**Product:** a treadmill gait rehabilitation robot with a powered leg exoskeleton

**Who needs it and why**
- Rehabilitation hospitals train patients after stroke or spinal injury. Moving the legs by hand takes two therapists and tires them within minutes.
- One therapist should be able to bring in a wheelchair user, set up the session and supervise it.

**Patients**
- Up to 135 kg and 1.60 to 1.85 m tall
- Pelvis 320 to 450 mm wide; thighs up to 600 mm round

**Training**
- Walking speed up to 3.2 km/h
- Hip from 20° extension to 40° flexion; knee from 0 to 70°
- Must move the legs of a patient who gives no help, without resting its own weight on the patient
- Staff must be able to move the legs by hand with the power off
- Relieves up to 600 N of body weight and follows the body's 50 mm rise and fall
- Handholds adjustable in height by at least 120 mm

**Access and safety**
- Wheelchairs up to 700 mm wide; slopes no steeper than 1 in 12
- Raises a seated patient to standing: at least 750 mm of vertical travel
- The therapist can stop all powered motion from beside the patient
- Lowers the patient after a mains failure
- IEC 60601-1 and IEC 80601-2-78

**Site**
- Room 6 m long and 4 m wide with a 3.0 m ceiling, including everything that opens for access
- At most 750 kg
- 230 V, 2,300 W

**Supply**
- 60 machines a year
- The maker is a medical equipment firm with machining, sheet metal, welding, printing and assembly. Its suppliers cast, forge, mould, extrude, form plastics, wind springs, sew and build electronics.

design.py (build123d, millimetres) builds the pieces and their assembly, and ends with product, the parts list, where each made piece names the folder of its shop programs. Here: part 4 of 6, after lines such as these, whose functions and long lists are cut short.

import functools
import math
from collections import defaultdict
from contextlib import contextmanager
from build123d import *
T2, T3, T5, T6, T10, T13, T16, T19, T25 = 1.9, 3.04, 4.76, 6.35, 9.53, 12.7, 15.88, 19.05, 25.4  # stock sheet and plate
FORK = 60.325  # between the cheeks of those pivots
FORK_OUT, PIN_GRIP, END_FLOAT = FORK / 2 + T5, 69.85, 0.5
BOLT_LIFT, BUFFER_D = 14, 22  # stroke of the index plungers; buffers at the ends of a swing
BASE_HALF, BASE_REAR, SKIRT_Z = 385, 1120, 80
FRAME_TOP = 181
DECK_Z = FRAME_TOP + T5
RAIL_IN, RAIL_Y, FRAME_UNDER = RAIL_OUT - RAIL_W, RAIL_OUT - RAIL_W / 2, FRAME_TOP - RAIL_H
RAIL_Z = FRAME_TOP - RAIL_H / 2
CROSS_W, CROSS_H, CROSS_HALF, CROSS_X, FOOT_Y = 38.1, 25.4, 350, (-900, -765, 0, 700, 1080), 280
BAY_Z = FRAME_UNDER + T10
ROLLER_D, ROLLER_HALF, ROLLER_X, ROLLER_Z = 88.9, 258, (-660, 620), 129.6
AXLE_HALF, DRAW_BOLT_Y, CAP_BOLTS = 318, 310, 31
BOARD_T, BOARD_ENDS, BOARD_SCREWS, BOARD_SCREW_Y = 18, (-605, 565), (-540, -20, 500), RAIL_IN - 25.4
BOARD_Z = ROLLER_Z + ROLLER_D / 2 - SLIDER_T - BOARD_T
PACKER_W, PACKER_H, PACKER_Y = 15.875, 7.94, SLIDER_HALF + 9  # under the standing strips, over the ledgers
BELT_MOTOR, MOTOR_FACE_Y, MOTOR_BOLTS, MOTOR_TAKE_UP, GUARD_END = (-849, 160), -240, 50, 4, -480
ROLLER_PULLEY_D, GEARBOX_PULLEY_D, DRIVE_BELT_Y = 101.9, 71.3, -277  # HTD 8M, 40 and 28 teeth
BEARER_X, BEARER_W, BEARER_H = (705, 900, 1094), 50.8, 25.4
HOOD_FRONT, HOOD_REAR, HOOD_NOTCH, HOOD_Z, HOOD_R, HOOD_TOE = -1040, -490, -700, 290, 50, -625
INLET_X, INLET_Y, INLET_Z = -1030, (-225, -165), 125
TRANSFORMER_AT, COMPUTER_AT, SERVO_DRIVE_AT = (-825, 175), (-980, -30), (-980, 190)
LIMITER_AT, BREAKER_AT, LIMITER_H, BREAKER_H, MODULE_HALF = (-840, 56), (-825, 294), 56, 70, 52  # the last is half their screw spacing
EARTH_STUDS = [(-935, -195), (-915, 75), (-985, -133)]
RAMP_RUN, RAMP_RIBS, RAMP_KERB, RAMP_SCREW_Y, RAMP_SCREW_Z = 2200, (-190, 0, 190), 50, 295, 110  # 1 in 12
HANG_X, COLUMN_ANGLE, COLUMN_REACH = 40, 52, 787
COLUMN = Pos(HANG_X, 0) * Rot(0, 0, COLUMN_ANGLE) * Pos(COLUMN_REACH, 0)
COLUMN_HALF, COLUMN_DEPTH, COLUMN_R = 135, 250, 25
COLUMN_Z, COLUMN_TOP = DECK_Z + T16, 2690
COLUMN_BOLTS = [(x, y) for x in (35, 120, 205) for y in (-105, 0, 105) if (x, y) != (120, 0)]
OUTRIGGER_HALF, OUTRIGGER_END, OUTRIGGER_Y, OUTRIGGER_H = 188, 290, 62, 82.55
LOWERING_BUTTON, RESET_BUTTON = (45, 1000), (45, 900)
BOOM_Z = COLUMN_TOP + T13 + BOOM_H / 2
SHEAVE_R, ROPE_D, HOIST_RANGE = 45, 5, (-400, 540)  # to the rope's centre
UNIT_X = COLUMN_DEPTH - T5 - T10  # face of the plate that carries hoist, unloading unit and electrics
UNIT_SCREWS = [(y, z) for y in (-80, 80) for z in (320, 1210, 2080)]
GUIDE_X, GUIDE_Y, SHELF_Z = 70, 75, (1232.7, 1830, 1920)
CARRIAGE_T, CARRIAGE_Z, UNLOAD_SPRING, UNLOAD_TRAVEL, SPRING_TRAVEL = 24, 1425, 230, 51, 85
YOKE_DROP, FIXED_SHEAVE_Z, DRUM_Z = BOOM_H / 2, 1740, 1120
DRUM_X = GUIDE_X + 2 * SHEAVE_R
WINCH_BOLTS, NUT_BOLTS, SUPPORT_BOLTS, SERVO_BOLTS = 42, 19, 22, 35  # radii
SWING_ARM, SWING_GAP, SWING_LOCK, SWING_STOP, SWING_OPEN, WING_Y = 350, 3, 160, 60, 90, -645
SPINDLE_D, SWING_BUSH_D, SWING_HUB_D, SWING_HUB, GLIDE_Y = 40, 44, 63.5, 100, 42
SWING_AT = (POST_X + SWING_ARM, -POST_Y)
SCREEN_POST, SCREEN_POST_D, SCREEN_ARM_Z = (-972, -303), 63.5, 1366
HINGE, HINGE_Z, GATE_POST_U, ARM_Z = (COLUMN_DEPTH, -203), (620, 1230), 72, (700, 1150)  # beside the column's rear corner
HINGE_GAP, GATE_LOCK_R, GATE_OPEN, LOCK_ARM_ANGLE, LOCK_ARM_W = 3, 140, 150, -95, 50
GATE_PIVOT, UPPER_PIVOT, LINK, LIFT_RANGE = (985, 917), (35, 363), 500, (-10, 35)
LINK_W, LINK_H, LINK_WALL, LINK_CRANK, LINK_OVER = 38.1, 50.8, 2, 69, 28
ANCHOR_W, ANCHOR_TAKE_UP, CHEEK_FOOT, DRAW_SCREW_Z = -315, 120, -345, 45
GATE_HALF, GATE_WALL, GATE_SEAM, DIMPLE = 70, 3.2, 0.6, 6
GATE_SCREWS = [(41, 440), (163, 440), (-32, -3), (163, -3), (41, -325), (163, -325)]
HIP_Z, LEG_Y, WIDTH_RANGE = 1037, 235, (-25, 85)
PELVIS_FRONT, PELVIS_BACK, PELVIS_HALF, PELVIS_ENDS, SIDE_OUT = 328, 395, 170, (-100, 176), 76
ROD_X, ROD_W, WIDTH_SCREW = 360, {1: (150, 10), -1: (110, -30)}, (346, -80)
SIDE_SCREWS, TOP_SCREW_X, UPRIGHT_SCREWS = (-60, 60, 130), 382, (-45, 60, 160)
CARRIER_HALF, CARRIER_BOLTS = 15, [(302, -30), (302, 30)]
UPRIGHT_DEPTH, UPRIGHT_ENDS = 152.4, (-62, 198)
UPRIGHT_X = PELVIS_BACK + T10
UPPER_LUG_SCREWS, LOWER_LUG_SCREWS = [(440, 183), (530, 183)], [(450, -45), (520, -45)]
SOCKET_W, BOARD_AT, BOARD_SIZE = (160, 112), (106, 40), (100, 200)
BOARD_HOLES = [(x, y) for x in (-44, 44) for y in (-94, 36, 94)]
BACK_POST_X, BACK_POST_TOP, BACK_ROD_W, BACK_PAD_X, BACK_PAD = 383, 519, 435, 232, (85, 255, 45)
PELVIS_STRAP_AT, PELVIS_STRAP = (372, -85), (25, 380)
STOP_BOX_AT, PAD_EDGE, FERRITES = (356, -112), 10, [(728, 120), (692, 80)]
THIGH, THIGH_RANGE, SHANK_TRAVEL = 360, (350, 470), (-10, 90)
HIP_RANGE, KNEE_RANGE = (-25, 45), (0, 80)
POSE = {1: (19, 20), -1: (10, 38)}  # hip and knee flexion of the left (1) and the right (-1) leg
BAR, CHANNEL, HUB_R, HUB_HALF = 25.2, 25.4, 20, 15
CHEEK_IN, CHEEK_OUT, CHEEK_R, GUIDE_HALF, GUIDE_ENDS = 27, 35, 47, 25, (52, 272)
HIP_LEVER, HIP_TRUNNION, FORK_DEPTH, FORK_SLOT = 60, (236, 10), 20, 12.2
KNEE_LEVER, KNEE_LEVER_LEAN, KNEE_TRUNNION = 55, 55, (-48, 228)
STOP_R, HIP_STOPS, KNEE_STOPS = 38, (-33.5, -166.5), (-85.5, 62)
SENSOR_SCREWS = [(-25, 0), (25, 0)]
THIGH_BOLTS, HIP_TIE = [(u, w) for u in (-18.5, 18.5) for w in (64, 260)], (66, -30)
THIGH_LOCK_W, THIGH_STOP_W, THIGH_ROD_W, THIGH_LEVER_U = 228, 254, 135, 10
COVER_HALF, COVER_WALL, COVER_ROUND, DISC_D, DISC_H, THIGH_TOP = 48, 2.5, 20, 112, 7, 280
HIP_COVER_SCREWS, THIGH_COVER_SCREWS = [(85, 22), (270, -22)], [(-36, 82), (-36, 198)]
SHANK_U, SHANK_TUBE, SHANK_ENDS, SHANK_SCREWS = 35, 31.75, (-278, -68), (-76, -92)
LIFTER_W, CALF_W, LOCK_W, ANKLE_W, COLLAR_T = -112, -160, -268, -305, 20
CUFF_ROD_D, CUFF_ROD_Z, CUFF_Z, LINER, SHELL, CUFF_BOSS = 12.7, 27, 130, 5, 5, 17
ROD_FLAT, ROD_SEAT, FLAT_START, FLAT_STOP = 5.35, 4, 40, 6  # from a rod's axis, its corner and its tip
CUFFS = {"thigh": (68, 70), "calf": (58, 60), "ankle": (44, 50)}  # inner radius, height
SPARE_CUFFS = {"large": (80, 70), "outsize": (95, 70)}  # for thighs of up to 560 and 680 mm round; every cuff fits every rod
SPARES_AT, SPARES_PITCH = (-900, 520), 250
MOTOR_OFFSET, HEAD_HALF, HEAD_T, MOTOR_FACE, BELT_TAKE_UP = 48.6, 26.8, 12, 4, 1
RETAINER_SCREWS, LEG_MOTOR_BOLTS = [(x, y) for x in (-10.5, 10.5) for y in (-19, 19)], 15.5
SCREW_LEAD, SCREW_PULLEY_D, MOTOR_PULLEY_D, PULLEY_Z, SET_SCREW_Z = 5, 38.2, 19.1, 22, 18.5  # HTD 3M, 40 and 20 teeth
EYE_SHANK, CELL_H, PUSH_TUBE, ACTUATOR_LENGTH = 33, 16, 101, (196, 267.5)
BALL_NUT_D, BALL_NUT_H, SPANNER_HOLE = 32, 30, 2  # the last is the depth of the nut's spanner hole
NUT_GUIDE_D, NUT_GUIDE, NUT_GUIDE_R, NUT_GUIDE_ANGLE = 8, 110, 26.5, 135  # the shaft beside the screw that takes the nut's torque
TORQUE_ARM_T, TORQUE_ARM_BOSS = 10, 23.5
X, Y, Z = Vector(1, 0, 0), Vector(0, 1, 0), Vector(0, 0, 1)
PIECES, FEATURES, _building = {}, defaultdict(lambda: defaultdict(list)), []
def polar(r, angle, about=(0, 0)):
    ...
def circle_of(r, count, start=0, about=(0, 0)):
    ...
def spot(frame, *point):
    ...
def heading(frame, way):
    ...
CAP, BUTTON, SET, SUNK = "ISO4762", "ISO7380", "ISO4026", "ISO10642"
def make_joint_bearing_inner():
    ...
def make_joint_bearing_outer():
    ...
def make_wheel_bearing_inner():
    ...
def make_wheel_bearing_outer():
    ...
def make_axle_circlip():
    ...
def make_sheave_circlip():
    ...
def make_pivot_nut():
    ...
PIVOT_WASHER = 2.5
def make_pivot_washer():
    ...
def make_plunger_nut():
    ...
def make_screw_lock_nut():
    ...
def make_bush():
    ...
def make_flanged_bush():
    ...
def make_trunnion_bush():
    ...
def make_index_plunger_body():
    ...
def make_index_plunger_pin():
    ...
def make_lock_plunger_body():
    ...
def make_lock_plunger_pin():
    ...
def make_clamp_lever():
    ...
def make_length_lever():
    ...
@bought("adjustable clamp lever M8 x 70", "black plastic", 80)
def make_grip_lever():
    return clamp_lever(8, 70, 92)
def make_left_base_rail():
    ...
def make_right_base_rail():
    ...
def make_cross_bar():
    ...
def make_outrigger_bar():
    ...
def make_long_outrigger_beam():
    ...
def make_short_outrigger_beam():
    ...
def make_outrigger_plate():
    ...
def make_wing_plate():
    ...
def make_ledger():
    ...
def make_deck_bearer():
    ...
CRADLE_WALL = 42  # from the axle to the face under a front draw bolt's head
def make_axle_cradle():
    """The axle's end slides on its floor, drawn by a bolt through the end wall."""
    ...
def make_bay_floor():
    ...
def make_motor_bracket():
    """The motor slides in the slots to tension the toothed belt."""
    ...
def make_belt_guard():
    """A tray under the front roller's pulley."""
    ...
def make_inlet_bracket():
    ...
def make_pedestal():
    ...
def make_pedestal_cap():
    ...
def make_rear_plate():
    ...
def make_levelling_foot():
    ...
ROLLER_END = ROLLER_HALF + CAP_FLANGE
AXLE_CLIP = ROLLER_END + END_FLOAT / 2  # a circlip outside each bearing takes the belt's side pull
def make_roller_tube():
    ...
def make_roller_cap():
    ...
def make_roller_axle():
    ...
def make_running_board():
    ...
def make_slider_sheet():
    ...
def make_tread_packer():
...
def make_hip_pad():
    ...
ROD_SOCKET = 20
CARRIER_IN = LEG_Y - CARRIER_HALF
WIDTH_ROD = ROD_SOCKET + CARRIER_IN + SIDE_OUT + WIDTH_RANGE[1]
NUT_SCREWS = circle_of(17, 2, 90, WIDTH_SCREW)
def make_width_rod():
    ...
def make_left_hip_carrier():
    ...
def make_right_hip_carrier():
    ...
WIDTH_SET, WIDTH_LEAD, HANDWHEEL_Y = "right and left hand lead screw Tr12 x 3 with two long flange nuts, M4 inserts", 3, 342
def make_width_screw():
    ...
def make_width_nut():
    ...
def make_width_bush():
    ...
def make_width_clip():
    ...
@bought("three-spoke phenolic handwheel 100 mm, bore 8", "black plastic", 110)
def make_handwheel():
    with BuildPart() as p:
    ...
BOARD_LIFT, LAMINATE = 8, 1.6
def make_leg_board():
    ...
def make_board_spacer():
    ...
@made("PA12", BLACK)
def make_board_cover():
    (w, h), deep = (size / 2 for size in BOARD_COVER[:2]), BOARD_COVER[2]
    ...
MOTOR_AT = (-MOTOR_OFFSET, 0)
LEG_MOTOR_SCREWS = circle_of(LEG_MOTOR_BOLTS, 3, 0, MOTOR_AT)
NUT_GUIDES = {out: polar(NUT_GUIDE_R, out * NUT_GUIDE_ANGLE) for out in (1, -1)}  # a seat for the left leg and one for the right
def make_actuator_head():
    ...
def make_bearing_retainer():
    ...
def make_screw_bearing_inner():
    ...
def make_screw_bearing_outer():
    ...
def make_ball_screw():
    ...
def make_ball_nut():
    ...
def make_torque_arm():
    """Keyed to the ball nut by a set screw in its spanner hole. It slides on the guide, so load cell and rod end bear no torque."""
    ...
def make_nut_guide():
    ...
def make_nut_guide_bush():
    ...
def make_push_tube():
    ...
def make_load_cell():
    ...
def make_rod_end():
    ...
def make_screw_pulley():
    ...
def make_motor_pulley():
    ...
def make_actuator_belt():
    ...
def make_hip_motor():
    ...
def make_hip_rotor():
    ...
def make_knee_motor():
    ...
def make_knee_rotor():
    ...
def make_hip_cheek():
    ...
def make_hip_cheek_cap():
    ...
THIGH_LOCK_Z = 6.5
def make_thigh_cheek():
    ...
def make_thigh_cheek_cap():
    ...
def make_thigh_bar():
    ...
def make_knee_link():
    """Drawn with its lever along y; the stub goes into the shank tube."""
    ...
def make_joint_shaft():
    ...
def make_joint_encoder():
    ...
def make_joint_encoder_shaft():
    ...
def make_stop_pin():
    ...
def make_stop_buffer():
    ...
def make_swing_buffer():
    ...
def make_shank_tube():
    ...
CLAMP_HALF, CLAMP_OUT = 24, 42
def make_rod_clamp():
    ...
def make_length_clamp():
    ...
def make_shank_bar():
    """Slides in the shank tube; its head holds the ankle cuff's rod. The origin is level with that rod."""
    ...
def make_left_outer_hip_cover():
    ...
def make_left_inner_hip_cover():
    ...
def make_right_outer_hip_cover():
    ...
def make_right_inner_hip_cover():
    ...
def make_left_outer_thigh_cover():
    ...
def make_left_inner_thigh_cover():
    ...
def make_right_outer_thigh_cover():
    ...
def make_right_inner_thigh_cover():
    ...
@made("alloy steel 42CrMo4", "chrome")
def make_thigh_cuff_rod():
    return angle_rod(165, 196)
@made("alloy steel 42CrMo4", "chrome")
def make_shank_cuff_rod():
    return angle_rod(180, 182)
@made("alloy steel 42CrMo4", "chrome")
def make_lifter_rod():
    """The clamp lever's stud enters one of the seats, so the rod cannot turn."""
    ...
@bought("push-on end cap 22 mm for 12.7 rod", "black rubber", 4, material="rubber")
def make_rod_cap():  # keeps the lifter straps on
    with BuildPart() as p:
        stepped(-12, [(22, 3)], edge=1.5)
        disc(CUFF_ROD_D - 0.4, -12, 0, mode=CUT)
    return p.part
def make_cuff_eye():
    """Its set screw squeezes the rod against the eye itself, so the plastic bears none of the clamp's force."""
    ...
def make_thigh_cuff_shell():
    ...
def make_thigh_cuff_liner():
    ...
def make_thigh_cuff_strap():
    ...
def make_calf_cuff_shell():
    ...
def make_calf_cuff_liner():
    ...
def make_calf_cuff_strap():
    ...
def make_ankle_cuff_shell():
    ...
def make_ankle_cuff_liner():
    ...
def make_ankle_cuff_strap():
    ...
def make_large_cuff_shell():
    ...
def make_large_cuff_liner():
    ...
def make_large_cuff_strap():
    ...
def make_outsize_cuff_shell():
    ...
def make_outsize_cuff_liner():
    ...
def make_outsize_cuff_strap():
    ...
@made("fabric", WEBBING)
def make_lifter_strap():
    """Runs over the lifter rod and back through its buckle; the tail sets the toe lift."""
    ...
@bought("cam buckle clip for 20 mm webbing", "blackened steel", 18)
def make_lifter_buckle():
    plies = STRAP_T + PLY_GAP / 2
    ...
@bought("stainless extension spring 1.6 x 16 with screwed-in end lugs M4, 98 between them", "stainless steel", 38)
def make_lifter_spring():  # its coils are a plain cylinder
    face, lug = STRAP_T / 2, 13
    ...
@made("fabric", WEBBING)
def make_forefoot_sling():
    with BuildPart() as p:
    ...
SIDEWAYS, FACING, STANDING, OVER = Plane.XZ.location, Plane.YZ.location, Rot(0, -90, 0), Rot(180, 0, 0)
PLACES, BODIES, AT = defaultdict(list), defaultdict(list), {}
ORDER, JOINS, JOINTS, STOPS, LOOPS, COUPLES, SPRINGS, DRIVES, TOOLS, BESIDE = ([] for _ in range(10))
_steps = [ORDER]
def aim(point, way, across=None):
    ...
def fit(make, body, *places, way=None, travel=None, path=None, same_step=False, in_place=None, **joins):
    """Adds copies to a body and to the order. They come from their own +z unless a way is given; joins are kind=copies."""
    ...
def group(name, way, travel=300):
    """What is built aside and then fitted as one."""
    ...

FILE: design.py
def screws(kind, m, length, body, frame, spots=((0, 0),), z=0, head=Z, way_out=None):
    """Screws at spots (x, y) of a frame, their heads bearing at height z. In a tight place, way_out gives each one's moves in that frame."""
    title = f"{ {CAP: 'Cap', BUTTON: 'Button', SET: 'Set', SUNK: 'Countersunk'}[kind]} screw M{m}x{length}"
    PIECES[title] = {"bought": f"{kind} M{m}x{length}", **({"finish": "zinc steel"} if kind in (BUTTON, SUNK) else {})}
    if way_out:
        return [fit(title, body, frame * aim((x, y, z), head), path=[heading(frame, move) for move in way_out(x, y)]) for x, y in spots]
    return fit(title, body, *(frame * aim((x, y, z), head) for x, y, *_ in spots), travel=length + 25)


def dowels(d, length, body, *places, **more):
    title = f"Dowel {d}x{length}"
    PIECES[title] = {"bought": f"ISO2338 {d}x{length}"}
    return fit(title, body, *places, **more)


def bearing(rings, place, shaft, seat, way=None, tight=True, travel=None):
    """A ball bearing between a shaft and its seat, each given as (body, copy)."""
    inner = fit(rings[0], shaft[0], place, way=way, travel=travel, **({"press": shaft[1]} if shaft[1] else {}))
    return inner, fit(rings[1], seat[0], place, same_step=True, **({"press": seat[1]} if tight and seat[1] else {}))


def joint(name, kind, on, moves, at, axis, travel=None, **more):
    JOINTS.append({"name": name, "type": kind, "on": on, "moves": moves, "at": list(at), "axis": list(axis), **({"range": list(travel)} if travel else {}), **more})


def stop(name, ends, *between):
    STOPS.extend({"joint": name, "at": end, "between": list(between)} for end in ends)


HOISTED = {"winch": math.degrees(HOIST_RANGE[0] / SHEAVE_R)}
RAISED = {**HOISTED, "lift": LIFT_RANGE[1]}
RAIL_OPEN = {"handrail lock": BOLT_LIFT, "left handrail": SWING_OPEN}
JOINT_BEARING, WHEEL_BEARING = (make_joint_bearing_inner, make_joint_bearing_outer), (make_wheel_bearing_inner, make_wheel_bearing_outer)


def pivot_pin(body, frame, make=make_pivot_pin):
    """Pin and nut through a fork whose middle is the frame's origin; the head is on its -z side."""
    head = frame * Pos(0, 0, -PIN_GRIP / 2)
    pin = fit(make, body, head, way=heading(frame, -Z), travel=PIN_END + 2)
    fit(make_pivot_washer, body, head * Pos(0, 0, PIN_SHOULDER), travel=21)
    fit(make_pivot_nut, body, head * Pos(0, 0, PIN_SHOULDER + PIVOT_WASHER), travel=19)
    return pin


def bushes(body, boss):
    fit(make_flanged_bush, body, AT[boss] * Pos(0, 0, BOSS), AT[boss] * OVER, press=boss)


INDEX_PLUNGER, LOCK_PLUNGER = (make_index_plunger_body, make_index_plunger_pin), (make_lock_plunger_body, make_lock_plunger_pin)


def index_bolt(name, on, place, parts=INDEX_PLUNGER, drawn_back=False):
    body = fit(parts[0], on, place)
    pin = fit(parts[1], name, place * Pos(0, 0, BOLT_LIFT * drawn_back), same_step=True)
    joint(name, "slide", on, name, place.position, heading(place, Z), (-BOLT_LIFT, 0) if drawn_back else (0, BOLT_LIFT), holds_by=[pin, body], **({"after": RAISED} if drawn_back else {}))
    return pin


def build_base():
    rails = [fit(make, "frame", Pos(0, side * RAIL_Y, RAIL_Z)) for make, side in ((make_left_base_rail, -1), (make_right_base_rail, 1))]
    bars = fit(make_cross_bar, "frame", *(Pos(x, 0, FRAME_UNDER - CROSS_H / 2) * Rot(0, 0, 90) for x in CROSS_X), way=-Z, travel=30, weld=rails)
    fit(make_deck_bearer, "frame", *(Pos(x, 0, FRAME_TOP - BEARER_H / 2) * Rot(0, 0, 90) for x in BEARER_X), weld=rails)
    rear = fit(make_rear_plate, "frame", Pos(BASE_REAR, 0) * FACING, weld=rails)
    beams = [fit(make, "frame", COLUMN * Pos(0, side * OUTRIGGER_Y, FRAME_UNDER + OUTRIGGER_H / 2), weld=rails[1]) for make, side in ((make_long_outrigger_beam, 1), (make_short_outrigger_beam, -1))]
    toe = COLUMN * Pos(OUTRIGGER_END - 65, 0)
    fit(make_outrigger_bar, "frame", toe * Pos(0, 0, FRAME_UNDER - CROSS_H / 2) * Rot(0, 0, 90), way=-Z, travel=30, weld=beams)
    fit(make_outrigger_plate, "frame", Pos(0, 0, FRAME_TOP - T19), weld=[rails[1], *beams])
    wing = fit(make_wing_plate, "frame", Pos(0, 0, FRAME_TOP - T19), weld=[rails[0], rear])
    hub = fit(make_swing_hub, "frame", Pos(*SWING_AT, FRAME_TOP - SWING_HUB), travel=110, weld=wing)
    for side, rail in zip((-1, 1), rails):
        fit(make_ledger, "frame", Pos(0, side * BOARD_SCREW_Y, BOARD_Z - 6.35), weld=rail)
        fit(make_axle_cradle, "frame", *(Pos(x, side * (RAIL_IN - T19 / 2), ROLLER_Z) * Rot(0, 0, turn) * SIDEWAYS for x, turn in zip(ROLLER_X, (180, 0))), way=Z, weld=rail)
    floor = fit(make_bay_floor, "frame", Pos(0, 0, FRAME_UNDER), weld=bars[:2])
    fit(make_belt_guard, "frame", Pos(), way=-Z, travel=30, weld=[rails[0], bars[1]])
    fit(make_motor_bracket, "frame", MOTOR_PLACE, way=Z, weld=floor)
    fit(make_inlet_bracket, "frame", Pos(INLET_X, 0, INLET_Z) * FACING, way=Z, weld=floor)
    pedestal = fit(make_pedestal, "frame", Pos(*SCREEN_POST, BAY_Z) * STANDING, way=Z, weld=floor)
    fit(make_pedestal_cap, "frame", Pos(*SCREEN_POST, HOOD_Z - T2 - T13), weld=pedestal)
    fit(make_swing_bush, "frame", AT[hub] * Pos(0, 0, SWING_HUB - SWING_BUSH), AT[hub] * Pos(0, 0, SWING_BUSH) * OVER, travel=40, press=hub)
    fit(make_levelling_foot, "frame", *(Pos(x, side * FOOT_Y) for x in CROSS_X[::2] for side in (-1, 1)), *(toe * Pos(0, side * COLUMN_HALF) for side in (-1, 1)), way=-Z, travel=30)


MOTOR_PLACE = Pos(BELT_MOTOR[0], MOTOR_FACE_Y, BELT_MOTOR[1]) * SIDEWAYS


def build_treadmill():
    small = fit(make_gearbox_pulley, "belt gearbox", MOTOR_PLACE * Pos(0, 0, MOTOR_FACE_Y + ROLLER_END), way=Z, travel=150)
    motor = fit(make_belt_motor, "frame", MOTOR_PLACE, way=Y, travel=60)
    shaft = fit(make_belt_motor_shaft, "belt gearbox", MOTOR_PLACE, same_step=True)
    screws(CAP, 8, 20, "frame", MOTOR_PLACE, circle_of(MOTOR_BOLTS, 4, 45), T10, way_out=lambda x, y: [Z * 22, X * (x / 2), Y * 180])
    screws(SET, 6, 10, "belt gearbox", AT[small], [(0, 21)], -5.5, Y)
    for name, x, out in zip(("front roller", "rear roller"), ROLLER_X, (-1, 1)):
        frame = Pos(x, 0, ROLLER_Z) * SIDEWAYS
        ends = [frame * turn * Pos(0, 0, ROLLER_END) for turn in (Pos(), OVER)]
        with group(name, Z):
            tube = fit(make_roller_tube, name, frame * STANDING)
            caps = fit(make_roller_cap, name, *ends, weld=tube)
            axle = fit(make_roller_axle, "frame", frame)
            for end, cap in zip(ends, caps):
                bearing(WHEEL_BEARING, end * Pos(0, 0, -14), ("frame", None), (name, cap))
                fit(make_axle_circlip, "frame", end * Pos(0, 0, AXLE_CLIP - ROLLER_END), snap=axle)
            if out < 0:
                large = fit(make_roller_pulley, name, ends[0])
                screws(CAP, 6, 25, name, ends[0], circle_of(CAP_BOLTS, 4), 10)
        if out < 0:
            screws(CAP, 8, 60, "frame", Pos(x - CRADLE_WALL, 0, ROLLER_Z), [(0, -DRAW_BOLT_Y), (0, DRAW_BOLT_Y)], 0, -X)
        else:
            fit(make_tracking_bolt, "frame", *(aim((BASE_REAR + T6, side * DRAW_BOLT_Y, ROLLER_Z), X) for side in (-1, 1)), travel=530)
        joint("belt" if out < 0 else name, "hinge", "frame", name, frame.position, Y)
    board = fit(make_running_board, "frame", Pos(0, 0, BOARD_Z))
    fit(make_slider_sheet, "frame", Pos(0, 0, BOARD_Z + BOARD_T), glue=board)
    screws(BUTTON, 6, 30, "frame", Pos(), [(x, side * BOARD_SCREW_Y) for x in BOARD_SCREWS for side in (-1, 1)], BOARD_Z + BOARD_T)
    running = fit(make_running_belt, "frame", Pos(ROLLER_X[0], 0, ROLLER_Z) * SIDEWAYS, in_place="wound")  # endless, slipped over rollers and board before they are lowered in
    toothed = fit(make_drive_belt, "frame", aim((ROLLER_X[0], DRIVE_BELT_Y, ROLLER_Z), -Y, (DRIVE_SPAN.X, 0, DRIVE_SPAN.Y)), in_place="wound")  # endless, slipped on slack and tensioned by sliding the motor
    joint("belt gearbox", "hinge", "frame", "belt gearbox", MOTOR_PLACE.position, Y)
    COUPLES.append({"follows": "belt gearbox", "drive": "belt", "between": [small, large], "belt": toothed})
    COUPLES.append({"follows": "rear roller", "drive": "belt", "between": ["Roller tube-2", "Roller tube-1"], "belt": running})
    DRIVES.append({"joint": "belt", "by": [motor, shaft], "rated": 64, "peak": 180, "speed": 1100, "brake": False})  # 3.2 km/h
    fit(make_transformer, "frame", Pos(*TRANSFORMER_AT, BAY_Z))
    screws(CAP, 8, 30, "frame", Pos(), [TRANSFORMER_AT], BAY_Z + 21)
    for make, at, half in ((make_computer, COMPUTER_AT, 82), (make_servo_drive, SERVO_DRIVE_AT, 102)):
        fit_unit(make, "frame", Pos(*at, BAY_Z), half)
    for make, at in ((make_inrush_limiter, LIMITER_AT), (make_secondary_breaker, BREAKER_AT)):
        fit_unit(make, "frame", Pos(*at, BAY_Z) * Rot(0, 0, 90), MODULE_HALF)
    fit(make_earth_stud, "frame", *(Pos(*at, BAY_Z + 1) for at in EARTH_STUDS), travel=35)
    for y in INLET_Y:
        inlet = fit(make_mains_inlet, "frame", aim((INLET_X, y, INLET_Z), -X, -Y))
        screws(CAP, 3, 6, "frame", AT[inlet], [(-21, 0), (21, 0)], 3)


def fit_unit(make, body, place, half):
    name = fit(make, body, place)
    screws(CAP, 4, 10, body, place, [(0, -half), (0, half)], 2)
    return name


def build_decks():
    for side, name, deck, edge in ((-1, "left deck", make_left_deck, make_left_skirt), (1, "right deck", make_right_deck, make_right_skirt)):
        with group(name, Z):
            fit(edge, "frame", Pos(0, 0, FRAME_TOP), way=-Z, weld=fit(deck, "frame", Pos(0, 0, FRAME_TOP)))
        screws(SUNK, 5, 12, "frame", Pos(), deck_screws(side, 1), DECK_Z)
    fit(make_tread_packer, "frame", *(Pos(0, side * PACKER_Y, BOARD_Z + BOARD_T + PACKER_H / 2) for side in (-1, 1)), glue="Running board-1")
    fit(make_tread_plate, "frame", Pos(0, 0, FRAME_TOP))
    screws(SUNK, 5, 12, "frame", Pos(), deck_screws(-1, -1) + deck_screws(1, -1), DECK_Z)
    head_x = BASE_REAR + T6
    with group("ramp", X):
        ribs = fit(make_ramp_rib, "frame", *(Pos(head_x + RAMP_RUN, y) * SIDEWAYS for y in RAMP_RIBS), way=Z)
        head = fit(make_ramp_head, "frame", Pos(head_x, 0) * FACING, way=-X, weld=ribs)
        tread = fit(make_ramp_tread, "frame", Pos(head_x + RAMP_RUN, 0) * Rot(0, RAMP_ANGLE, 0), weld=ribs)
        for side in (-1, 1):
            fit(make_ramp_side, "frame", Pos(head_x + RAMP_RUN, side * (BASE_HALF + T5 / 2)) * SIDEWAYS, way=Y * side, weld=[tread, head])
        fit(make_grit_sheet, "frame", AT[tread] * Pos(-RAMP_LENGTH / 2, 0, T5), glue=tread)
    screws(CAP, 6, 12, "frame", AT[head], [(side * RAMP_SCREW_Y, RAMP_SCREW_Z) for side in (-1, 1)], T5)


def fit_sheave(which, on, fork, centre, way, make_pin=make_pivot_pin):
    name, frame = f"{which} sheave", COLUMN * Pos(centre[0], 0, centre[1]) * SIDEWAYS
    with group(name, way):
        sheave = fit(make_sheave, name, frame)
        bearing(WHEEL_BEARING, frame * Pos(0, 0, -7), (on, None), (name, sheave))
        fit(make_sheave_circlip, name, frame * Pos(0, 0, SHEAVE_GROOVE[1]), snap=sheave)
        fit(make_sheave_spacer, on, frame * Pos(0, 0, 7), frame * OVER * Pos(0, 0, 7))
    pivot_pin(on, frame * OVER, make_pin)
    fit(make_stop_pin, on, *(frame * Pos(*at, -CHEEK_OUT) for at in keeper_spots(which)), press=fork)
    joint(name, "hinge", on, name, frame.position, heading(frame, Z))
    return sheave


INWARD, ACROSS = heading(COLUMN, -X), heading(COLUMN, Y)
UNIT_FACE = COLUMN * aim((UNIT_X, 0, 0), -X, -Y)
LUG_Z = (HINGE_Z[0] - STILE_CAP - HINGE_GAP - T19, HINGE_Z[1] + T25 + HINGE_GAP)
DRIVE_CARRIAGE_Z = CARRIAGE_Z + CARRIAGE_T + UNLOAD_SPRING


def build_unloading_unit():
    axis, rods = COLUMN * Pos(GUIDE_X, 0), [COLUMN * Pos(GUIDE_X, side * GUIDE_Y) for side in (-1, 1)]
    plate = fit(make_unit_plate, "frame", COLUMN * Pos(UNIT_X, 0) * FACING)
    lower, upper, _ = (fit(make, "frame", axis * Pos(0, 0, z), way=INWARD, weld=plate) for make, z in zip((make_lower_shelf, make_upper_shelf, make_motor_shelf), SHELF_Z))
    lugs = fit(make_sheave_lug, "frame", *(COLUMN * Pos(DRUM_X, y, FIXED_SHEAVE_Z) * SIDEWAYS for y in (FORK_OUT, -FORK / 2)), way=INWARD, weld=[plate, upper])
    winch = COLUMN * Pos(DRUM_X, WINCH_FACE, DRUM_Z) * SIDEWAYS
    fit(make_winch_bracket, "frame", winch, way=INWARD, weld=plate)
    by = [fit(make_winch_motor, "frame", winch, way=ACROSS), fit(make_winch_shaft, "winch", winch, same_step=True)]
    screws(BUTTON, 8, 20, "frame", winch, circle_of(WINCH_BOLTS, 4, 45), T10)
    drum = fit(make_drum, "winch", winch * Pos(0, 0, WINCH_FACE))
    screws(SET, 6, 10, "winch", AT[drum], [(-22.5, 0)], 29, -X)
    bollard = fit(make_rope_bollard, "winch", AT[drum] * Pos(*BOLLARD_AT, 22))
    screws(CAP, 8, 25, "winch", AT[bollard], z=BOLLARD_H)
    joint("winch", "hinge", "frame", "winch", winch.position, -ACROSS, [math.degrees(mm / SHEAVE_R) for mm in HOIST_RANGE])
    DRIVES.append({"joint": "winch", "by": by, "rated": 140, "peak": 250, "speed": 38, "brake": True})  # 3,000 N at 30 mm/s
    COUPLES.append({"follows": "hoist", "drive": "winch", "ratio": math.radians(SHEAVE_R), "drum": drum})  # the moving sheave also takes up rope, twice its travel
    fit_sheave("measuring", "frame", lugs, (DRUM_X, FIXED_SHEAVE_Z), INWARD, make_pin=make_rope_load_pin)
    keeper = fit(make_pin_keeper, "frame", AT[lugs[1]] * Pos(0, 0, T5), path=[Z * 10, ACROSS * -90])
    screws(CAP, 5, 10, "frame", AT[keeper], PIN_KEEPER_SCREWS, T5)

    with group("sheave carriage", INWARD):
        low = fit(make_sheave_carriage, "sheave carriage", axis * Pos(0, 0, CARRIAGE_Z))
        guides = fit(make_ball_bushing, "sheave carriage", *(rod * Pos(0, 0, CARRIAGE_Z) for rod in rods), glue=low)
        sleeves = [fit(make_stop_sleeve, "sheave carriage", AT[guide] * Pos(0, 0, CARRIAGE_T), glue=guide) for guide in guides]
        yoke = fit(make_sheave_yoke, "sheave carriage", AT[low] * Pos(0, 0, -YOKE_DROP), way=-Z)
        screws(CAP, 5, 30, "sheave carriage", AT[low], YOKE_SCREWS, CARRIAGE_T)
        fit_sheave("moving", "sheave carriage", yoke, (GUIDE_X, CARRIAGE_Z - YOKE_DROP), INWARD)
    coils = fit(make_unloading_spring, "sheave carriage", *(rod * Pos(0, 0, CARRIAGE_Z + CARRIAGE_T) for rod in rods), travel=130)
    SPRINGS.extend({"copy": coil, "from": ["sheave carriage", AT[coil].position], "to": ["drive carriage", spot(AT[coil], 0, 0, UNLOAD_SPRING)]} for coil in coils)
    with group("drive carriage", Z):
        high = fit(make_drive_carriage, "drive carriage", axis * Pos(0, 0, DRIVE_CARRIAGE_Z))
        upper_guides = fit(make_ball_bushing, "drive carriage", *(rod * Pos(0, 0, DRIVE_CARRIAGE_Z + CARRIAGE_T - BUSHING) for rod in rods), way=-Z, glue=high)
        nut = fit(make_unloading_nut, "drive carriage", AT[high] * Pos(0, 0, CARRIAGE_T))
        screws(CAP, 5, 20, "drive carriage", AT[nut], circle_of(NUT_BOLTS, 4, 45), 10)
    _steps[-1][-1] = {"put": ["@drive carriage"], "path": [[0, 0, 25], list(INWARD * 150)]}
    for rod in rods:
        collars = fit(make_shaft_collar, "frame", *(rod * Pos(0, 0, z) for z in (CARRIAGE_Z - UNLOAD_TRAVEL - 15, DRIVE_CARRIAGE_Z + CARRIAGE_T + UNLOAD_TRAVEL)), way=INWARD)
        fit(make_guide_rod, "frame", rod * Pos(0, 0, SHELF_Z[0]), travel=GUIDE_ROD, clamp=collars)
    for z in SHELF_Z[:2]:
        screws(SET, 6, 20, "frame", axis, [(-30, -GUIDE_Y), (-30, GUIDE_Y)], z + T13 / 2, -X)
    seat = axis * Pos(0, 0, SHELF_Z[1] + T13)
    spindle = fit(make_unloading_screw, "unloading screw", seat * Pos(0, 0, -12))
    fit(make_screw_support, "frame", seat, path=[Z * 58.5, INWARD * 120])
    fit(make_screw_support_inner, "unloading screw", AT[spindle], same_step=True, press=spindle)  # a push fit, drawn tight by the unit's lock nut
    screws(CAP, 4, 20, "frame", seat, circle_of(SUPPORT_BOLTS, 4, 45), 12, way_out=lambda x, y: [Z * 30, X * -120])
    end = AT[spindle] * Pos(0, 0, -UNLOAD_THREAD) * OVER
    fit(make_end_washer, "unloading screw", end, travel=20)  # the nut cannot run off
    screws(BUTTON, 6, 10, "unloading screw", end, z=2)
    coupling = fit(make_coupling, "unloading screw", seat * Pos(0, 0, 28))
    face = axis * Pos(0, 0, SHELF_Z[2] + T10)
    by = [fit(make_unloading_motor, "frame", face), fit(make_unloading_rotor, "unloading screw", face, same_step=True)]
    screws(CAP, 5, 16, "frame", face, circle_of(SERVO_BOLTS, 4, 45), 8)
    for z, r in ((8, 5), (32, 7)):
        screws(SET, 5, 8, "unloading screw", AT[coupling], [(-r - 8, 0)], z, -X)
    joint("unloading", "slide", "frame", "drive carriage", AT[high].position, Z, (-UNLOAD_TRAVEL, UNLOAD_TRAVEL))
    joint("unloading screw", "hinge", "frame", "unloading screw", seat.position, Z)
    joint("spring travel", "slide", "frame", "sheave carriage", AT[low].position, Z, (-UNLOAD_TRAVEL, SPRING_TRAVEL), holds_by="load")
    stop("spring travel", [-UNLOAD_TRAVEL], guides[1], collars[0])
    stop("unloading", [UNLOAD_TRAVEL], high, collars[1])
    stop("spring travel", [SPRING_TRAVEL], sleeves[0], upper_guides[0])
    COUPLES.append({"follows": "unloading screw", "drive": "unloading", "ratio": -360 / SCREW_LEAD, "between": [spindle, nut], "unit": True})
    DRIVES.append({"joint": "unloading", "by": by, "rated": 1400, "peak": 4000, "speed": 250, "brake": True})  # twice the rope's pull
    for make, (y, z), half in UNITS:
        fit_unit(make, "frame", UNIT_FACE * Pos(-y, z), half)


def on_column_side(side, at):
    return COLUMN * aim((at[0], side * COLUMN_HALF, at[1]), Y * side, X)


def build_column():
    with group("column", Z):
        foot = fit(make_column_foot, "frame", COLUMN * Pos(0, 0, DECK_Z))
        shell = fit(make_rear_column_half, "frame", COLUMN, weld=foot)
        other = fit(make_front_column_half, "frame", COLUMN, weld=[foot, shell])
        front = fit(make_column_frame, "frame", COLUMN * FACING, way=INWARD, weld=[shell, other, foot])
        top = fit(make_column_top, "frame", COLUMN * Pos(0, 0, COLUMN_TOP), weld=[shell, other, front])
        boom = fit(make_boom, "frame", COLUMN * Pos(0, 0, BOOM_Z), weld=top)
        for make, z in zip((make_lower_hinge_lug, make_upper_hinge_lug), LUG_Z):
            fit(make, "frame", COLUMN * Pos(*HINGE, z), way=-ACROSS, weld=shell)
    screws(CAP, 12, 35, "frame", COLUMN, COLUMN_BOLTS, COLUMN_Z, way_out=lambda x, y: [Z * 120, (-100 - x, -y, 0)])
    for name, x, end, way in zip(("head", "tip"), BOOM_SHEAVES, BOOM_ENDS[::-1], (X, -X)):
        fit_sheave(name, "frame", boom, (x, BOOM_Z), heading(COLUMN, way))
        fit(make_boom_plug, "frame", COLUMN * aim((end, 0, BOOM_Z), way, Y), press=boom)
    for x, z, seats in ((ROPE_X, COLUMN_TOP, [top, boom]), (-COLUMN_REACH, COLUMN_TOP + T13, boom)):
        fit(make_rope_bush, "frame", COLUMN * Pos(x, 0, z), path=[Z * -340, INWARD * 100], press=seats)
    with group("unloading unit", INWARD):
        build_unloading_unit()
    screws(BUTTON, 8, 16, "frame", COLUMN * FACING, UNIT_SCREWS, COLUMN_DEPTH)
    fit(make_trunk_gland, "frame", *(on_column_side(-1, at) for at in TRUNK_GLANDS))
    fit(make_remote_gland, "frame", on_column_side(1, REMOTE_GLAND), on_column_side(-1, SWITCH_GLAND))
    fit(make_lowering_button, "frame", on_column_side(1, LOWERING_BUTTON))
    fit(make_reset_button, "frame", on_column_side(1, RESET_BUTTON))


GATE = Pos(GATE_PIVOT[0], 0, GATE_PIVOT[1]) * SIDEWAYS
UPPER = GATE * Pos(*UPPER_PIVOT)
PELVIS = Pos(0, 0, HIP_Z) * SIDEWAYS
LEGS_FORWARD = {f"{side} {name}": end - now for side, out in (("left", 1), ("right", -1)) for name, end, now in zip(("hip", "knee"), (HIP_RANGE[1], 20), POSE[out])}


def spring_pin(body, place):
    pin = fit(make_spring_pin, body, place * Pos(0, 0, -FORK_OUT - 0.5), way=Y)
    fit(make_end_washer, body, place * Pos(0, 0, FORK_OUT + 0.5))
    screws(BUTTON, 6, 10, body, place, z=FORK_OUT + 2.5)
    return pin


def cover_screws(frame, spots, z, side):
    """Screws with washers, on a plastic face at height z."""
    fit(make_cover_washer, "gate", *(frame * aim((*at, z), Z * side) for at in spots), travel=30)
    screws(BUTTON, 6, 12, "gate", frame, spots, z + side * WASHER_T, Z * side)

def build_gate():
    hinge, swing = COLUMN * Pos(*HINGE), Pos(*HINGE_AT) * Rot(0, 0, GATE_HEADING)
    ends = [hinge * Pos(0, 0, HINGE_Z[0]) * OVER, hinge * Pos(0, 0, HINGE_Z[1])]
    lug = hinge * Pos(0, 0, LUG_Z[1])
    catches = fit(make_lock_bush, "frame", *(lug * aim(at, Z, at) for at in GATE_CATCHES), way=-Z, press="Upper hinge lug-1")
    with group("gate frame", -ACROSS):
        stile = fit(make_gate_stile, "gate", swing * Pos(0, 0, HINGE_Z[0]) * STANDING)
        caps = [fit(make, "gate", end * Rot(0, 0, LOCK_ARM_ANGLE), weld=stile) for make, end in zip((make_stile_cap, make_lock_disc), ends)]
        for z in ARM_Z:
            arm = fit(make_gate_arm, "gate", swing * Pos(0, 0, z), way=heading(swing, X), weld=stile)
            fit(make_arm_flange, "gate", GATE * Pos(GATE_POST_U, z - GATE_PIVOT[1], -FLANGE_Y), weld=arm)
        rings = [bearing(JOINT_BEARING, end * Pos(0, 0, t - 12), ("frame", None), ("gate", cap), tight=cap == caps[0])[0] for end, cap, t in zip(ends, caps, (STILE_CAP, T25))]
    for make, face, seat in ((make_hinge_pin, hinge * Pos(0, 0, LUG_Z[0]) * OVER, rings[0]), (make_upper_hinge_pin, lug * Pos(0, 0, T19), rings[1])):
        fit(make, "frame", face * OVER, way=heading(face, Z), travel=45, press=seat)
        screws(CAP, 5, 16, "frame", face, HINGE_PIN_SCREWS, 6)
    for at, angle in zip(GATE_STOPS, (0, GATE_OPEN)):
        peg = dowels(16, 45, "frame", lug * Pos(*at, T19 - 45), press="Upper hinge lug-1")
        stop("gate", [angle], caps[1], fit(make_swing_buffer, "frame", AT[peg] * Pos(0, 0, 3), way=-Z, travel=25, press=peg))
    bolt = index_bolt("gate lock", "gate", AT[caps[1]] * Pos(GATE_LOCK_R, 0) * OVER, LOCK_PLUNGER)
    plate = fit(make_switch_plate, "frame", lug * Pos(*GATE_CATCHES[0], T19))
    screws(CAP, 5, 16, "frame", AT[plate], circle_of(SWITCH_SCREW, 2), T5)
    fit(make_gate_switch, "frame", AT[plate] * Pos(0, 0, T5))  # sees the plunger's tip in the catch
    joint("gate", "hinge", "frame", "gate", hinge.position, Z, (0, GATE_OPEN), holds_by=[bolt, catches[0]], after={"gate lock": BOLT_LIFT, **RAIL_OPEN, **RAISED})

    with group("gate housing", -Y):
        post = fit(make_gate_post, "gate", GATE * Pos(GATE_POST_U, 0) * Rot(0, 0, 90))
        fit(make_post_sleeve, "gate", *(GATE * Pos(*at, -FORK / 2) for at in FLANGE_BOLTS))
        cheeks = [fit(make_gate_cheek, "gate", GATE * Pos(0, 0, z), way=way, weld=post) for z, way in ((FORK / 2, -Y), (-FORK_OUT, Y))]
        bridge = fit(make_anchor_bridge, "gate", GATE * aim((SPRING_U, CHEEK_FOOT, 0), -Y, X), weld=cheeks)
        with group("lower link", -X):
            link = fit(make_lower_link, "lower link", GATE)
            for boss in fit(make_link_boss, "lower link", *(GATE * Pos(x, 0, -BOSS / 2) for x in (0, -LINK)), weld=link):
                bushes("lower link", boss)
        with group("upper link", -X):
            link = fit(make_upper_link, "upper link", UPPER * Pos(0, LINK_CRANK))
            nose = fit(make_link_nose, "upper link", UPPER * Pos(-LINK, 0) * Rot(0, 0, 45), weld=link)
            tails = [fit(make_link_tail, "upper link", UPPER * Pos(0, 0, z), way=way, weld=link) for z, way in ((LINK_W / 2, -Y), (-LINK_W / 2 - T5, Y))]
            for boss in [fit(make_link_boss, "upper link", UPPER * Pos(x, 0, -BOSS / 2), weld=host) for x, host in ((0, tails), (-LINK, nose))]:
                bushes("upper link", boss)
        for frame in (GATE, UPPER):
            pivot_pin("gate", frame)
        coil = fit(make_balance_spring, "gate", Pos(spot(GATE, SPRING_U, ANCHOR_W - HOOK_OVER)), way=X)
        tail_pin = spring_pin("upper link", UPPER * Pos(*TAIL_AT))
        fit(make_anchor_pin, "gate", GATE * Pos(SPRING_U, ANCHOR_W), travel=100)
        fit(make_balance_screw, "gate", *(AT[bridge] * Pos(*at, T10) for at in DRAW_SCREWS), travel=180)
        SPRINGS.append({"copy": coil, "from": ["gate", AT[coil].position], "to": ["upper link", spot(AT[coil], 0, 0, BALANCE_SPRING)]})
        for side in (1, -1):
            fit(make_cover_spacer, "gate", *(GATE * aim((*at, side * FORK_OUT), Z * side) for at in GATE_SCREWS))
        fit(make_plunger_nut, "gate", GATE * aim((*LOCK_AT, -FORK_OUT), -Z))
        index_bolt("orthosis lock", "gate", GATE * aim((*LOCK_AT, -FORK_OUT - 8), -Z), drawn_back=True)
        fit(make_right_gate_cover, "gate", GATE, way=Y)
        cover_screws(GATE, GATE_SCREWS, DIMPLE - GATE_HALF, -1)
    screws(CAP, 10, 80, "gate", GATE, FLANGE_BOLTS, FORK_OUT)
    joint("lift", "hinge", "gate", "upper link", UPPER.position, Y, LIFT_RANGE, after={**HOISTED, **LEGS_FORWARD})
    joint("lower link", "hinge", "gate", "lower link", GATE.position, Y)
    joint("pelvis pivot", "hinge", "upper link", "pelvis", spot(PELVIS, *UPPER_FRONT), Y)
    LOOPS.append({"between": ["lower link", "pelvis"], "at": spot(PELVIS, *LOWER_FRONT), "axis": Y})
    stop("lift", LIFT_RANGE, tail_pin, cheeks[0])


def board_place(out):
    return Pos(UPRIGHT_X, -out * BOARD_AT[0], HIP_Z + BOARD_AT[1]) * FACING


def build_pelvis():
    back, top = Pos(PELVIS_BACK, 0, HIP_Z) * FACING, Pos(0, 0, HIP_Z + PELVIS_ENDS[1])
    with group("pelvis frame", -X):
        fit(make_pelvis_upright, "pelvis", PELVIS * Pos(UPRIGHT_X + UPRIGHT_DEPTH / 2, 0) * Rot(0, 0, 90))
        for side, z in ((1, FORK / 2), (-1, -FORK_OUT)):
            for make in (make_upper_lug, make_lower_lug):
                fit(make, "pelvis", PELVIS * Pos(0, 0, z), way=Y * -side)
            screws(BUTTON, 8, 16, "pelvis", PELVIS, UPPER_LUG_SCREWS + LOWER_LUG_SCREWS, side * FORK_OUT, Z * side)
        sockets = fit(make_trunk_socket, "pelvis", *(PELVIS * aim((UPRIGHT_X + UPRIGHT_DEPTH, w, 0), X) for w in SOCKET_W))
        fit(make_pelvis_back, "pelvis", back, way=-X)
        screws(BUTTON, 8, 20, "pelvis", back, [(0, w) for w in UPRIGHT_SCREWS], 0, -Z)
        for side in (1, -1):
            plate = PELVIS * Pos(0, 0, side * SIDE_Y)
            name = fit(make_pelvis_side, "pelvis", plate, way=-X)
            fit(make_bush, "pelvis", *(plate * Pos(ROD_X, w, -SIDE_T / 2) for w in ROD_W[1] + ROD_W[-1]), way=Y * -side, press=name)
            fit(make_width_bush, "pelvis", plate * Pos(*WIDTH_SCREW, -SIDE_T / 2), way=Y * -side, press=name)
            screws(BUTTON, 6, 20, "pelvis", back, [(-side * SIDE_Y, w) for w in SIDE_SCREWS], T10)
        with group("back rest", -X):
            fit(make_pelvis_top, "pelvis", top)
            post = fit(make_back_post, "pelvis", PELVIS * Pos(BACK_POST_X, BACK_POST_FOOT) * Rot(0, 0, 90), way=Z)
            screws(CAP, 8, 25, "pelvis", top, BACK_POST_SCREWS, 0, -Z)
        screws(BUTTON, 6, 20, "pelvis", top, [(TOP_SCREW_X, -SIDE_Y), (TOP_SCREW_X, SIDE_Y)], T10)
        box = fit_unit(make_stop_button_box, "pelvis", top * Pos(*STOP_BOX_AT, T10), 32)
        fit(make_stop_button, "pelvis", AT[box] * Pos(0, 0, 72))
        axis = PELVIS * Pos(*WIDTH_SCREW)
        fit(make_width_screw, "width screw", axis)
        groove = SIDE_OUT - SIDE_T - 0.07
        fit(make_width_clip, "width screw", axis * Pos(0, 0, -groove), axis * Pos(0, 0, groove - 1.1), way=-X)
        for side, out in (("left", 1), ("right", -1)):  # each nut is wound on by hand, equally far, before its leg is bolted to it
            fit(make_width_nut, f"{side} hip carrier", axis * aim((0, 0, out * CARRIER_IN), Z * -out, X), way=Y * -out, travel=270)
        for out in (1, -1):
            place = board_place(out)
            fit(make_board_spacer, "pelvis", *(place * Pos(x, y) for x, y in BOARD_HOLES))
            fit(make_leg_board, "pelvis", place * Pos(0, 0, BOARD_LIFT))
            screws(CAP, 3, 6, "pelvis", place, BOARD_HOLES, BOARD_LIFT + LAMINATE)
    for at in (UPPER_FRONT, LOWER_FRONT):
        pivot_pin("pelvis", PELVIS * Pos(*at) * OVER)
    fit(make_trunk_plug, "pelvis", *(AT[socket] * Pos(0, 0, 5) for socket in sockets))
    rest = aim((BACK_PAD_X, 0, HIP_Z + BACK_ROD_W), -X, Y)
    with group("back pad", -X):
        fit(make_back_rod, "pelvis", rest)
        plate = fit(make_back_pad_plate, "pelvis", rest)
        screws(BUTTON, 8, 20, "pelvis", rest, z=T5)
        fit(make_back_pad, "pelvis", rest * Pos(0, 0, T5), glue=plate)
    fit(make_clamp_lever, "pelvis", aim((BACK_POST_X, BACK_GROOVE_FLOOR, HIP_Z + BACK_ROD_W), Y, (0.2, 0, -1)))
    joint("pelvis width", "hinge", "pelvis", "width screw", axis.position, Y, [360 * mm / WIDTH_LEAD for mm in WIDTH_RANGE])


def build_actuator(name, on, child, frame, trunnion, eye, motor, rotor, turn, out):
    """Motor, belt, ball screw and push rod between a trunnion and a lever's eye, both points in a leg's frame."""
    line = Vector(trunnion) - Vector(eye)
    head = frame * aim((*trunnion, 0), line, line.cross(Z)) * Rot(0, 0, turn)
    case, spindle, rod, armature = (f"{name} {part}" for part in ("actuator", "screw", "rod", "rotor"))
    tip, face = head * Pos(0, 0, -line.length), head * Pos(*MOTOR_AT, MOTOR_FACE)
    seat = tip * Pos(0, 0, EYE_SHANK + CELL_H + PUSH_TUBE) * Rot(0, 0, out * (NUT_GUIDE_ANGLE - 90))
    with group(case, heading(head, Z)):
        block = fit(make_actuator_head, case, head)
        fit(make_trunnion_bush, case, *(head * aim((0, side * (HEAD_HALF - 8), 0), Y * side) for side in (-1, 1)), press=block)
        inner, _ = bearing((make_screw_bearing_inner, make_screw_bearing_outer), head * Pos(0, 0, HEAD_T - 14), (spindle, None), (case, block))
        fit(make_nut_guide, case, head * Pos(*NUT_GUIDES[out], HEAD_T - NUT_GUIDE), way=heading(head, -Z), press=block)
        fit(make_bearing_retainer, case, head * Pos(0, 0, HEAD_T))
        screws(CAP, 4, 10, case, head, RETAINER_SCREWS, HEAD_T + T3)
        by = [fit(motor, case, face, way=heading(head, -Z)), fit(rotor, armature, face, same_step=True)]
        screws(CAP, 4, 14, case, head, LEG_MOTOR_SCREWS, HEAD_T)
        with group(spindle, heading(head, -Z), 100):
            screw = fit(make_ball_screw, spindle, head, press=inner)  # a push fit, drawn tight by the lock nut
            nut = fit(make_ball_nut, rod, seat, same_step=True)
            arm = fit(make_torque_arm, rod, seat * aim((0, 0, BALL_NUT_H - TORQUE_ARM_T / 2), Z * out, X), way=heading(head, Z), travel=140, glue=nut)
            screws(SET, 4, 8, rod, AT[arm], [(SPANNER_HOLE - BALL_NUT_D / 2 - 8, 0)], 0, -X)
            fit(make_nut_guide_bush, rod, AT[arm] * Pos(0, NUT_GUIDE_R, -TORQUE_ARM_T / 2), travel=20, press=arm)
        large = fit(make_screw_pulley, spindle, head)
        fit(make_screw_lock_nut, spindle, head * Pos(0, 0, PULLEY_Z + 12))
        screws(SET, 4, 5, spindle, head, [(0, 10)], SET_SCREW_Z, Y)
        small = fit(make_motor_pulley, armature, head * Pos(*MOTOR_AT) * Rot(0, 0, 90))
        screws(SET, 4, 5, armature, AT[small], [(0, 9)], SET_SCREW_Z, Y)
        belt = fit(make_actuator_belt, case, head * Pos(*MOTOR_AT), in_place="wound")  # endless, put on together with the motor pulley
        for make, z in ((make_push_tube, EYE_SHANK + CELL_H), (make_load_cell, EYE_SHANK), (make_rod_end, 0)):
            fit(make, rod, tip * Pos(0, 0, z), way=heading(head, -Z))
    joint(case, "hinge", on, case, head.position, Y)
    joint(rod, "slide", case, rod, tip.position, heading(head, -Z), (ACTUATOR_LENGTH[0] - line.length, ACTUATOR_LENGTH[1] - line.length))
    joint(spindle, "hinge", case, spindle, head.position, heading(head, Z))
    joint(armature, "hinge", case, armature, face.position, heading(head, Z))
    LOOPS.append({"between": [rod, child], "at": tip.position, "axis": Y})
    COUPLES.append({"follows": spindle, "drive": rod, "ratio": 360 / SCREW_LEAD, "between": [screw, nut], "unit": True})
    COUPLES.append({"follows": armature, "drive": spindle, "between": [small, large], "belt": belt})
    return by


def driven_link(name, make, body, on, place, lever, frame, trunnion, motor, rotor, turn, out):
    """A link with its joint shaft, pinned to its actuator."""
    eye = spot(frame.inverse() * place, 0, lever)
    with group(f"{name} drive", -Y):
        link = fit(make, body, place)
        shaft = fit(make_joint_shaft, body, place * (OVER if out < 0 else Pos()), press=link)
        by = build_actuator(name, on, body, frame, trunnion, (eye.X, eye.Y), motor, rotor, turn, out)
        dowels(8, 24, body, place * Pos(0, lever, -12), press=link)
    return link, shaft, by


def open_cheek(make, body, child, frame, stops, trunnion):
    cheek = fit(make, body, frame)
    inner, _ = bearing(JOINT_BEARING, frame * Pos(0, 0, -CHEEK_IN), (child, None), (body, cheek))
    pins = fit(make_stop_pin, body, *(frame * Pos(*polar(STOP_R, a), -CHEEK_OUT) for a in stops), press=cheek)
    for pin in pins:
        fit(make_stop_buffer, body, AT[pin] * Pos(0, 0, CHEEK_OUT - 12), press=pin)
    dowels(8, 16, body, frame * Pos(*trunnion, -CHEEK_OUT), press=cheek)
    return inner


def close_cheek(make, body, child, frame, trunnion, shaft, first_ring):
    JOINS.append([first_ring, shaft, "press"])
    _, outer = bearing(JOINT_BEARING, frame * Pos(0, 0, HUB_HALF), (child, shaft), (body, None))
    cap = fit(make, body, frame, press=outer)
    dowels(8, 16, body, frame * Pos(*trunnion, CHEEK_OUT - 16), press=cap)
    sensor = AT[shaft] * Pos(0, 0, CHEEK_OUT)
    sensor = aim(sensor.position, heading(sensor, Z), heading(frame, X))
    fit(make_joint_encoder, body, sensor)
    fit(make_joint_encoder_shaft, child, sensor, same_step=True, glue=shaft)
    screws(CAP, 3, 6, body, sensor, SENSOR_SCREWS, 2)


def leg_frames(out):
    """The frames of hip carrier, thigh bar, thigh and shank; out is 1 on the left."""
    hip = PELVIS * Pos(0, 0, out * LEG_Y)
    bar = hip * Rot(0, 0, -POSE[out][0])
    thigh = bar * Pos(0, -THIGH)
    return hip, bar, thigh, thigh * Rot(0, 0, POSE[out][1])


def leg_bodies(side):
    return [f"{side} {part}" for part in ("hip carrier", "thigh bar", "thigh", "shank", "shank bar")]


def clamp_place(shank, out, w):
    return shank * aim((SHANK_U, w, 0), Y * -out, X)


def build_leg(side, out):
    hip, bar, thigh, shank = leg_frames(out)
    carrier, upper, lower, calf, ankle = leg_bodies(side)
    down = heading(shank, -Y)
    with group(f"{side} leg", Y * -out):
        hip_ring = open_cheek(make_hip_cheek, carrier, upper, hip, HIP_STOPS, HIP_TRUNNION)
        with group(f"{side} thigh", -Y):
            knee_ring = open_cheek(make_thigh_cheek, lower, calf, thigh, KNEE_STOPS, KNEE_TRUNNION)
            peg = dowels(8, 24, lower, thigh * Pos(0, THIGH_STOP_W, 1.5 - CHEEK_OUT), press=BODIES[lower][0])
            _, knee_shaft, knee_motor = driven_link(f"{side} knee", make_knee_link, calf, lower, shank * Rot(0, 0, KNEE_LEVER_LEAN), KNEE_LEVER, thigh, KNEE_TRUNNION, make_knee_motor, make_knee_rotor, 0, out)
            thigh_bar, hip_shaft, hip_motor = driven_link(f"{side} hip", make_thigh_bar, upper, carrier, bar, HIP_LEVER, hip, HIP_TRUNNION, make_hip_motor, make_hip_rotor, 180, out)
            close_cheek(make_thigh_cheek_cap, lower, calf, thigh, KNEE_TRUNNION, knee_shaft, knee_ring)
            screws(CAP, 5, 25, lower, thigh, THIGH_BOLTS, CHEEK_OUT - 20)
            thigh_lever = fit(make_length_lever, lower, thigh * aim((BAR / 2, THIGH_LOCK_W, THIGH_LOCK_Z), X, -Y), travel=20)
        fit(make_left_hip_carrier if out > 0 else make_right_hip_carrier, carrier, hip)
        close_cheek(make_hip_cheek_cap, carrier, upper, hip, HIP_TRUNNION, hip_shaft, hip_ring)
        screws(CAP, 8, 60, carrier, hip, CARRIER_BOLTS, CHEEK_IN)
        screws(CAP, 5, 25, carrier, hip, [HIP_TIE], CHEEK_OUT - 20)
        rods = fit(make_width_rod, carrier, *(hip * aim((ROD_X, w, out * (ROD_SOCKET - CARRIER_HALF)), Z * -out) for w in ROD_W[out]))
        screws(BUTTON, 6, 20, carrier, hip, [(ROD_X, w) for w in ROD_W[out]], out * CARRIER_HALF, Z * out)
        strap = fit(make_pelvis_strap, carrier, hip * aim((*PELVIS_STRAP_AT, -out * CARRIER_HALF), Z * -out, X * -out))
        fit(make_end_washer, carrier, AT[strap] * Pos(0, 0, STRAP_T))
        screws(BUTTON, 6, 16, carrier, AT[strap], z=STRAP_T + 2)

        fit(make_shank_tube, calf, shank * Pos(SHANK_U, 0) * Rot(0, 0, 90), way=down)
        screws(BUTTON, 6, 20, calf, shank, [(SHANK_U, w) for w in SHANK_SCREWS], out * SHANK_TUBE / 2, Z * out)
        for w in (LIFTER_W, CALF_W):
            fit(make_rod_clamp, calf, clamp_place(shank, out, w), way=down)
            screws(SET, 6, 10, calf, clamp_place(shank, out, w), [(SHANK_TUBE / 2 + 10, 0)], 0, X)
        lock = clamp_place(shank, out, LOCK_W)
        fit(make_length_clamp, calf, lock, way=down)
        slider = fit(make_shank_bar, ankle, shank * aim((SHANK_U, ANKLE_W, 0), X * -out, Z * out), way=down)
        dog = screws(CAP, 6, 16, calf, lock, [(CLAMP_HALF, 0)], 0, X)
        lever = fit(make_clamp_lever, calf, lock * aim((0, BAR / 2, 0), Y, X))
    nut = f"Width nut-{1 + (out < 0)}"
    screws(CAP, 4, 35, carrier, hip, NUT_SCREWS, out * CARRIER_HALF, Z * out)
    for rod in rods:
        end = AT[rod] * Pos(0, 0, WIDTH_ROD)
        washer = fit(make_end_washer, carrier, end, travel=10)
        screws(BUTTON, 6, 10, carrier, end, z=2)

    joint(f"{side} width", "slide", "pelvis", carrier, spot(hip, ROD_X, ROD_W[out][0]), Y * -out, WIDTH_RANGE)
    COUPLES.append({"follows": f"{side} width", "drive": "pelvis width", "ratio": WIDTH_LEAD / 360, "between": [nut, "Width screw-1"], "unit": True})
    if out > 0:
        stop("pelvis width", [360 * WIDTH_RANGE[0] / WIDTH_LEAD], nut, "Pelvis side-1")
        stop("pelvis width", [360 * WIDTH_RANGE[1] / WIDTH_LEAD], washer, "Pelvis side-2")
    lengths = [length - THIGH for length in THIGH_RANGE]
    joint(f"{side} hip", "hinge", carrier, upper, hip.position, Y, [end - POSE[out][0] for end in HIP_RANGE])
    joint(f"{side} thigh length", "slide", upper, lower, thigh.position, heading(thigh, -Y), lengths, holds_by=[thigh_lever, thigh_bar], after=RAISED)
    joint(f"{side} knee", "hinge", lower, calf, thigh.position, -Y, [end - POSE[out][1] for end in KNEE_RANGE])
    joint(f"{side} shank length", "slide", calf, ankle, AT[slider].position, down, SHANK_TRAVEL, holds_by=[lever, slider], after=RAISED)
    stop(f"{side} thigh length", lengths, peg, thigh_bar)
    stop(f"{side} shank length", SHANK_TRAVEL, dog, slider)
    DRIVES.append({"joint": f"{side} hip", "by": hip_motor, "rated": 48, "peak": 150, "speed": 200, "brake": False})  # at 151:1 in mid range; the lever gives 123:1 at the ends
    DRIVES.append({"joint": f"{side} knee", "by": knee_motor, "rated": 23, "peak": 80, "speed": 315, "brake": False})  # at 138:1 in mid range; the lever gives 101:1 fully bent


CUFF_PIECES = {"thigh": (make_thigh_cuff_shell, make_thigh_cuff_liner, make_thigh_cuff_strap),
               "calf": (make_calf_cuff_shell, make_calf_cuff_liner, make_calf_cuff_strap),
               "ankle": (make_ankle_cuff_shell, make_ankle_cuff_liner, make_ankle_cuff_strap),
               "large": (make_large_cuff_shell, make_large_cuff_liner, make_large_cuff_strap),
               "outsize": (make_outsize_cuff_shell, make_outsize_cuff_liner, make_outsize_cuff_strap)}
COVERS = {1: (make_left_inner_hip_cover, make_left_outer_hip_cover, make_left_inner_thigh_cover, make_left_outer_thigh_cover),
          -1: (make_right_inner_hip_cover, make_right_outer_hip_cover, make_right_inner_thigh_cover, make_right_outer_thigh_cover)}


def cover_leg(side, out):
    hip, _, thigh, _ = leg_frames(out)
    carrier, _, lower, _, _ = leg_bodies(side)
    for k, make in enumerate(COVERS[out]):
        body, frame, spots = (carrier, hip, HIP_COVER_SCREWS) if k < 2 else (lower, thigh, THIGH_COVER_SCREWS)
        face = out if k % 2 else -out
        cover = fit(make, body, frame, way=Y * -face, travel=60)
        screws(CAP, 4, 10, body, frame, spots, face * (CHEEK_OUT + 4), Z * face)
        if k == 0:
            fit(make_hip_pad, body, frame * aim((0, 0, face * COVER_HALF), Z * face), travel=30, glue=cover)


def fit_cuff(name, size, body, centre, way):
    (make_shell, make_liner, make_strap), (r, _) = CUFF_PIECES[size], (CUFFS | SPARE_CUFFS)[size]
    with group(name, way, 100):
        shell = fit(make_shell, body, centre)
        eye = fit(make_cuff_eye, body, centre * Pos(r + CUFF_BOSS, 0), way=heading(centre, X), glue=shell)
        liner = fit(make_liner, body, centre, way=heading(centre, -X), glue=shell)
        strap = fit(make_strap, body, centre, glue=shell)  # closes on hook tape that is glued to the shell
    return [shell, eye, liner, strap, screws(SET, 6, 10, body, AT[eye], [(ROD_FLAT + 10, 0)], 0, X)]


def lay_out_spare_cuffs():
    for k, (size, side) in enumerate((size, side) for size in SPARE_CUFFS for side in ("left", "right")):
        centre = Pos(SPARES_AT[0] + k * SPARES_PITCH, SPARES_AT[1], SPARE_CUFFS[size][1] / 2) * Rot(0, 0, 90)
        BESIDE.extend(fit_cuff(f"{side} {size} cuff", size, "frame", centre, Z))
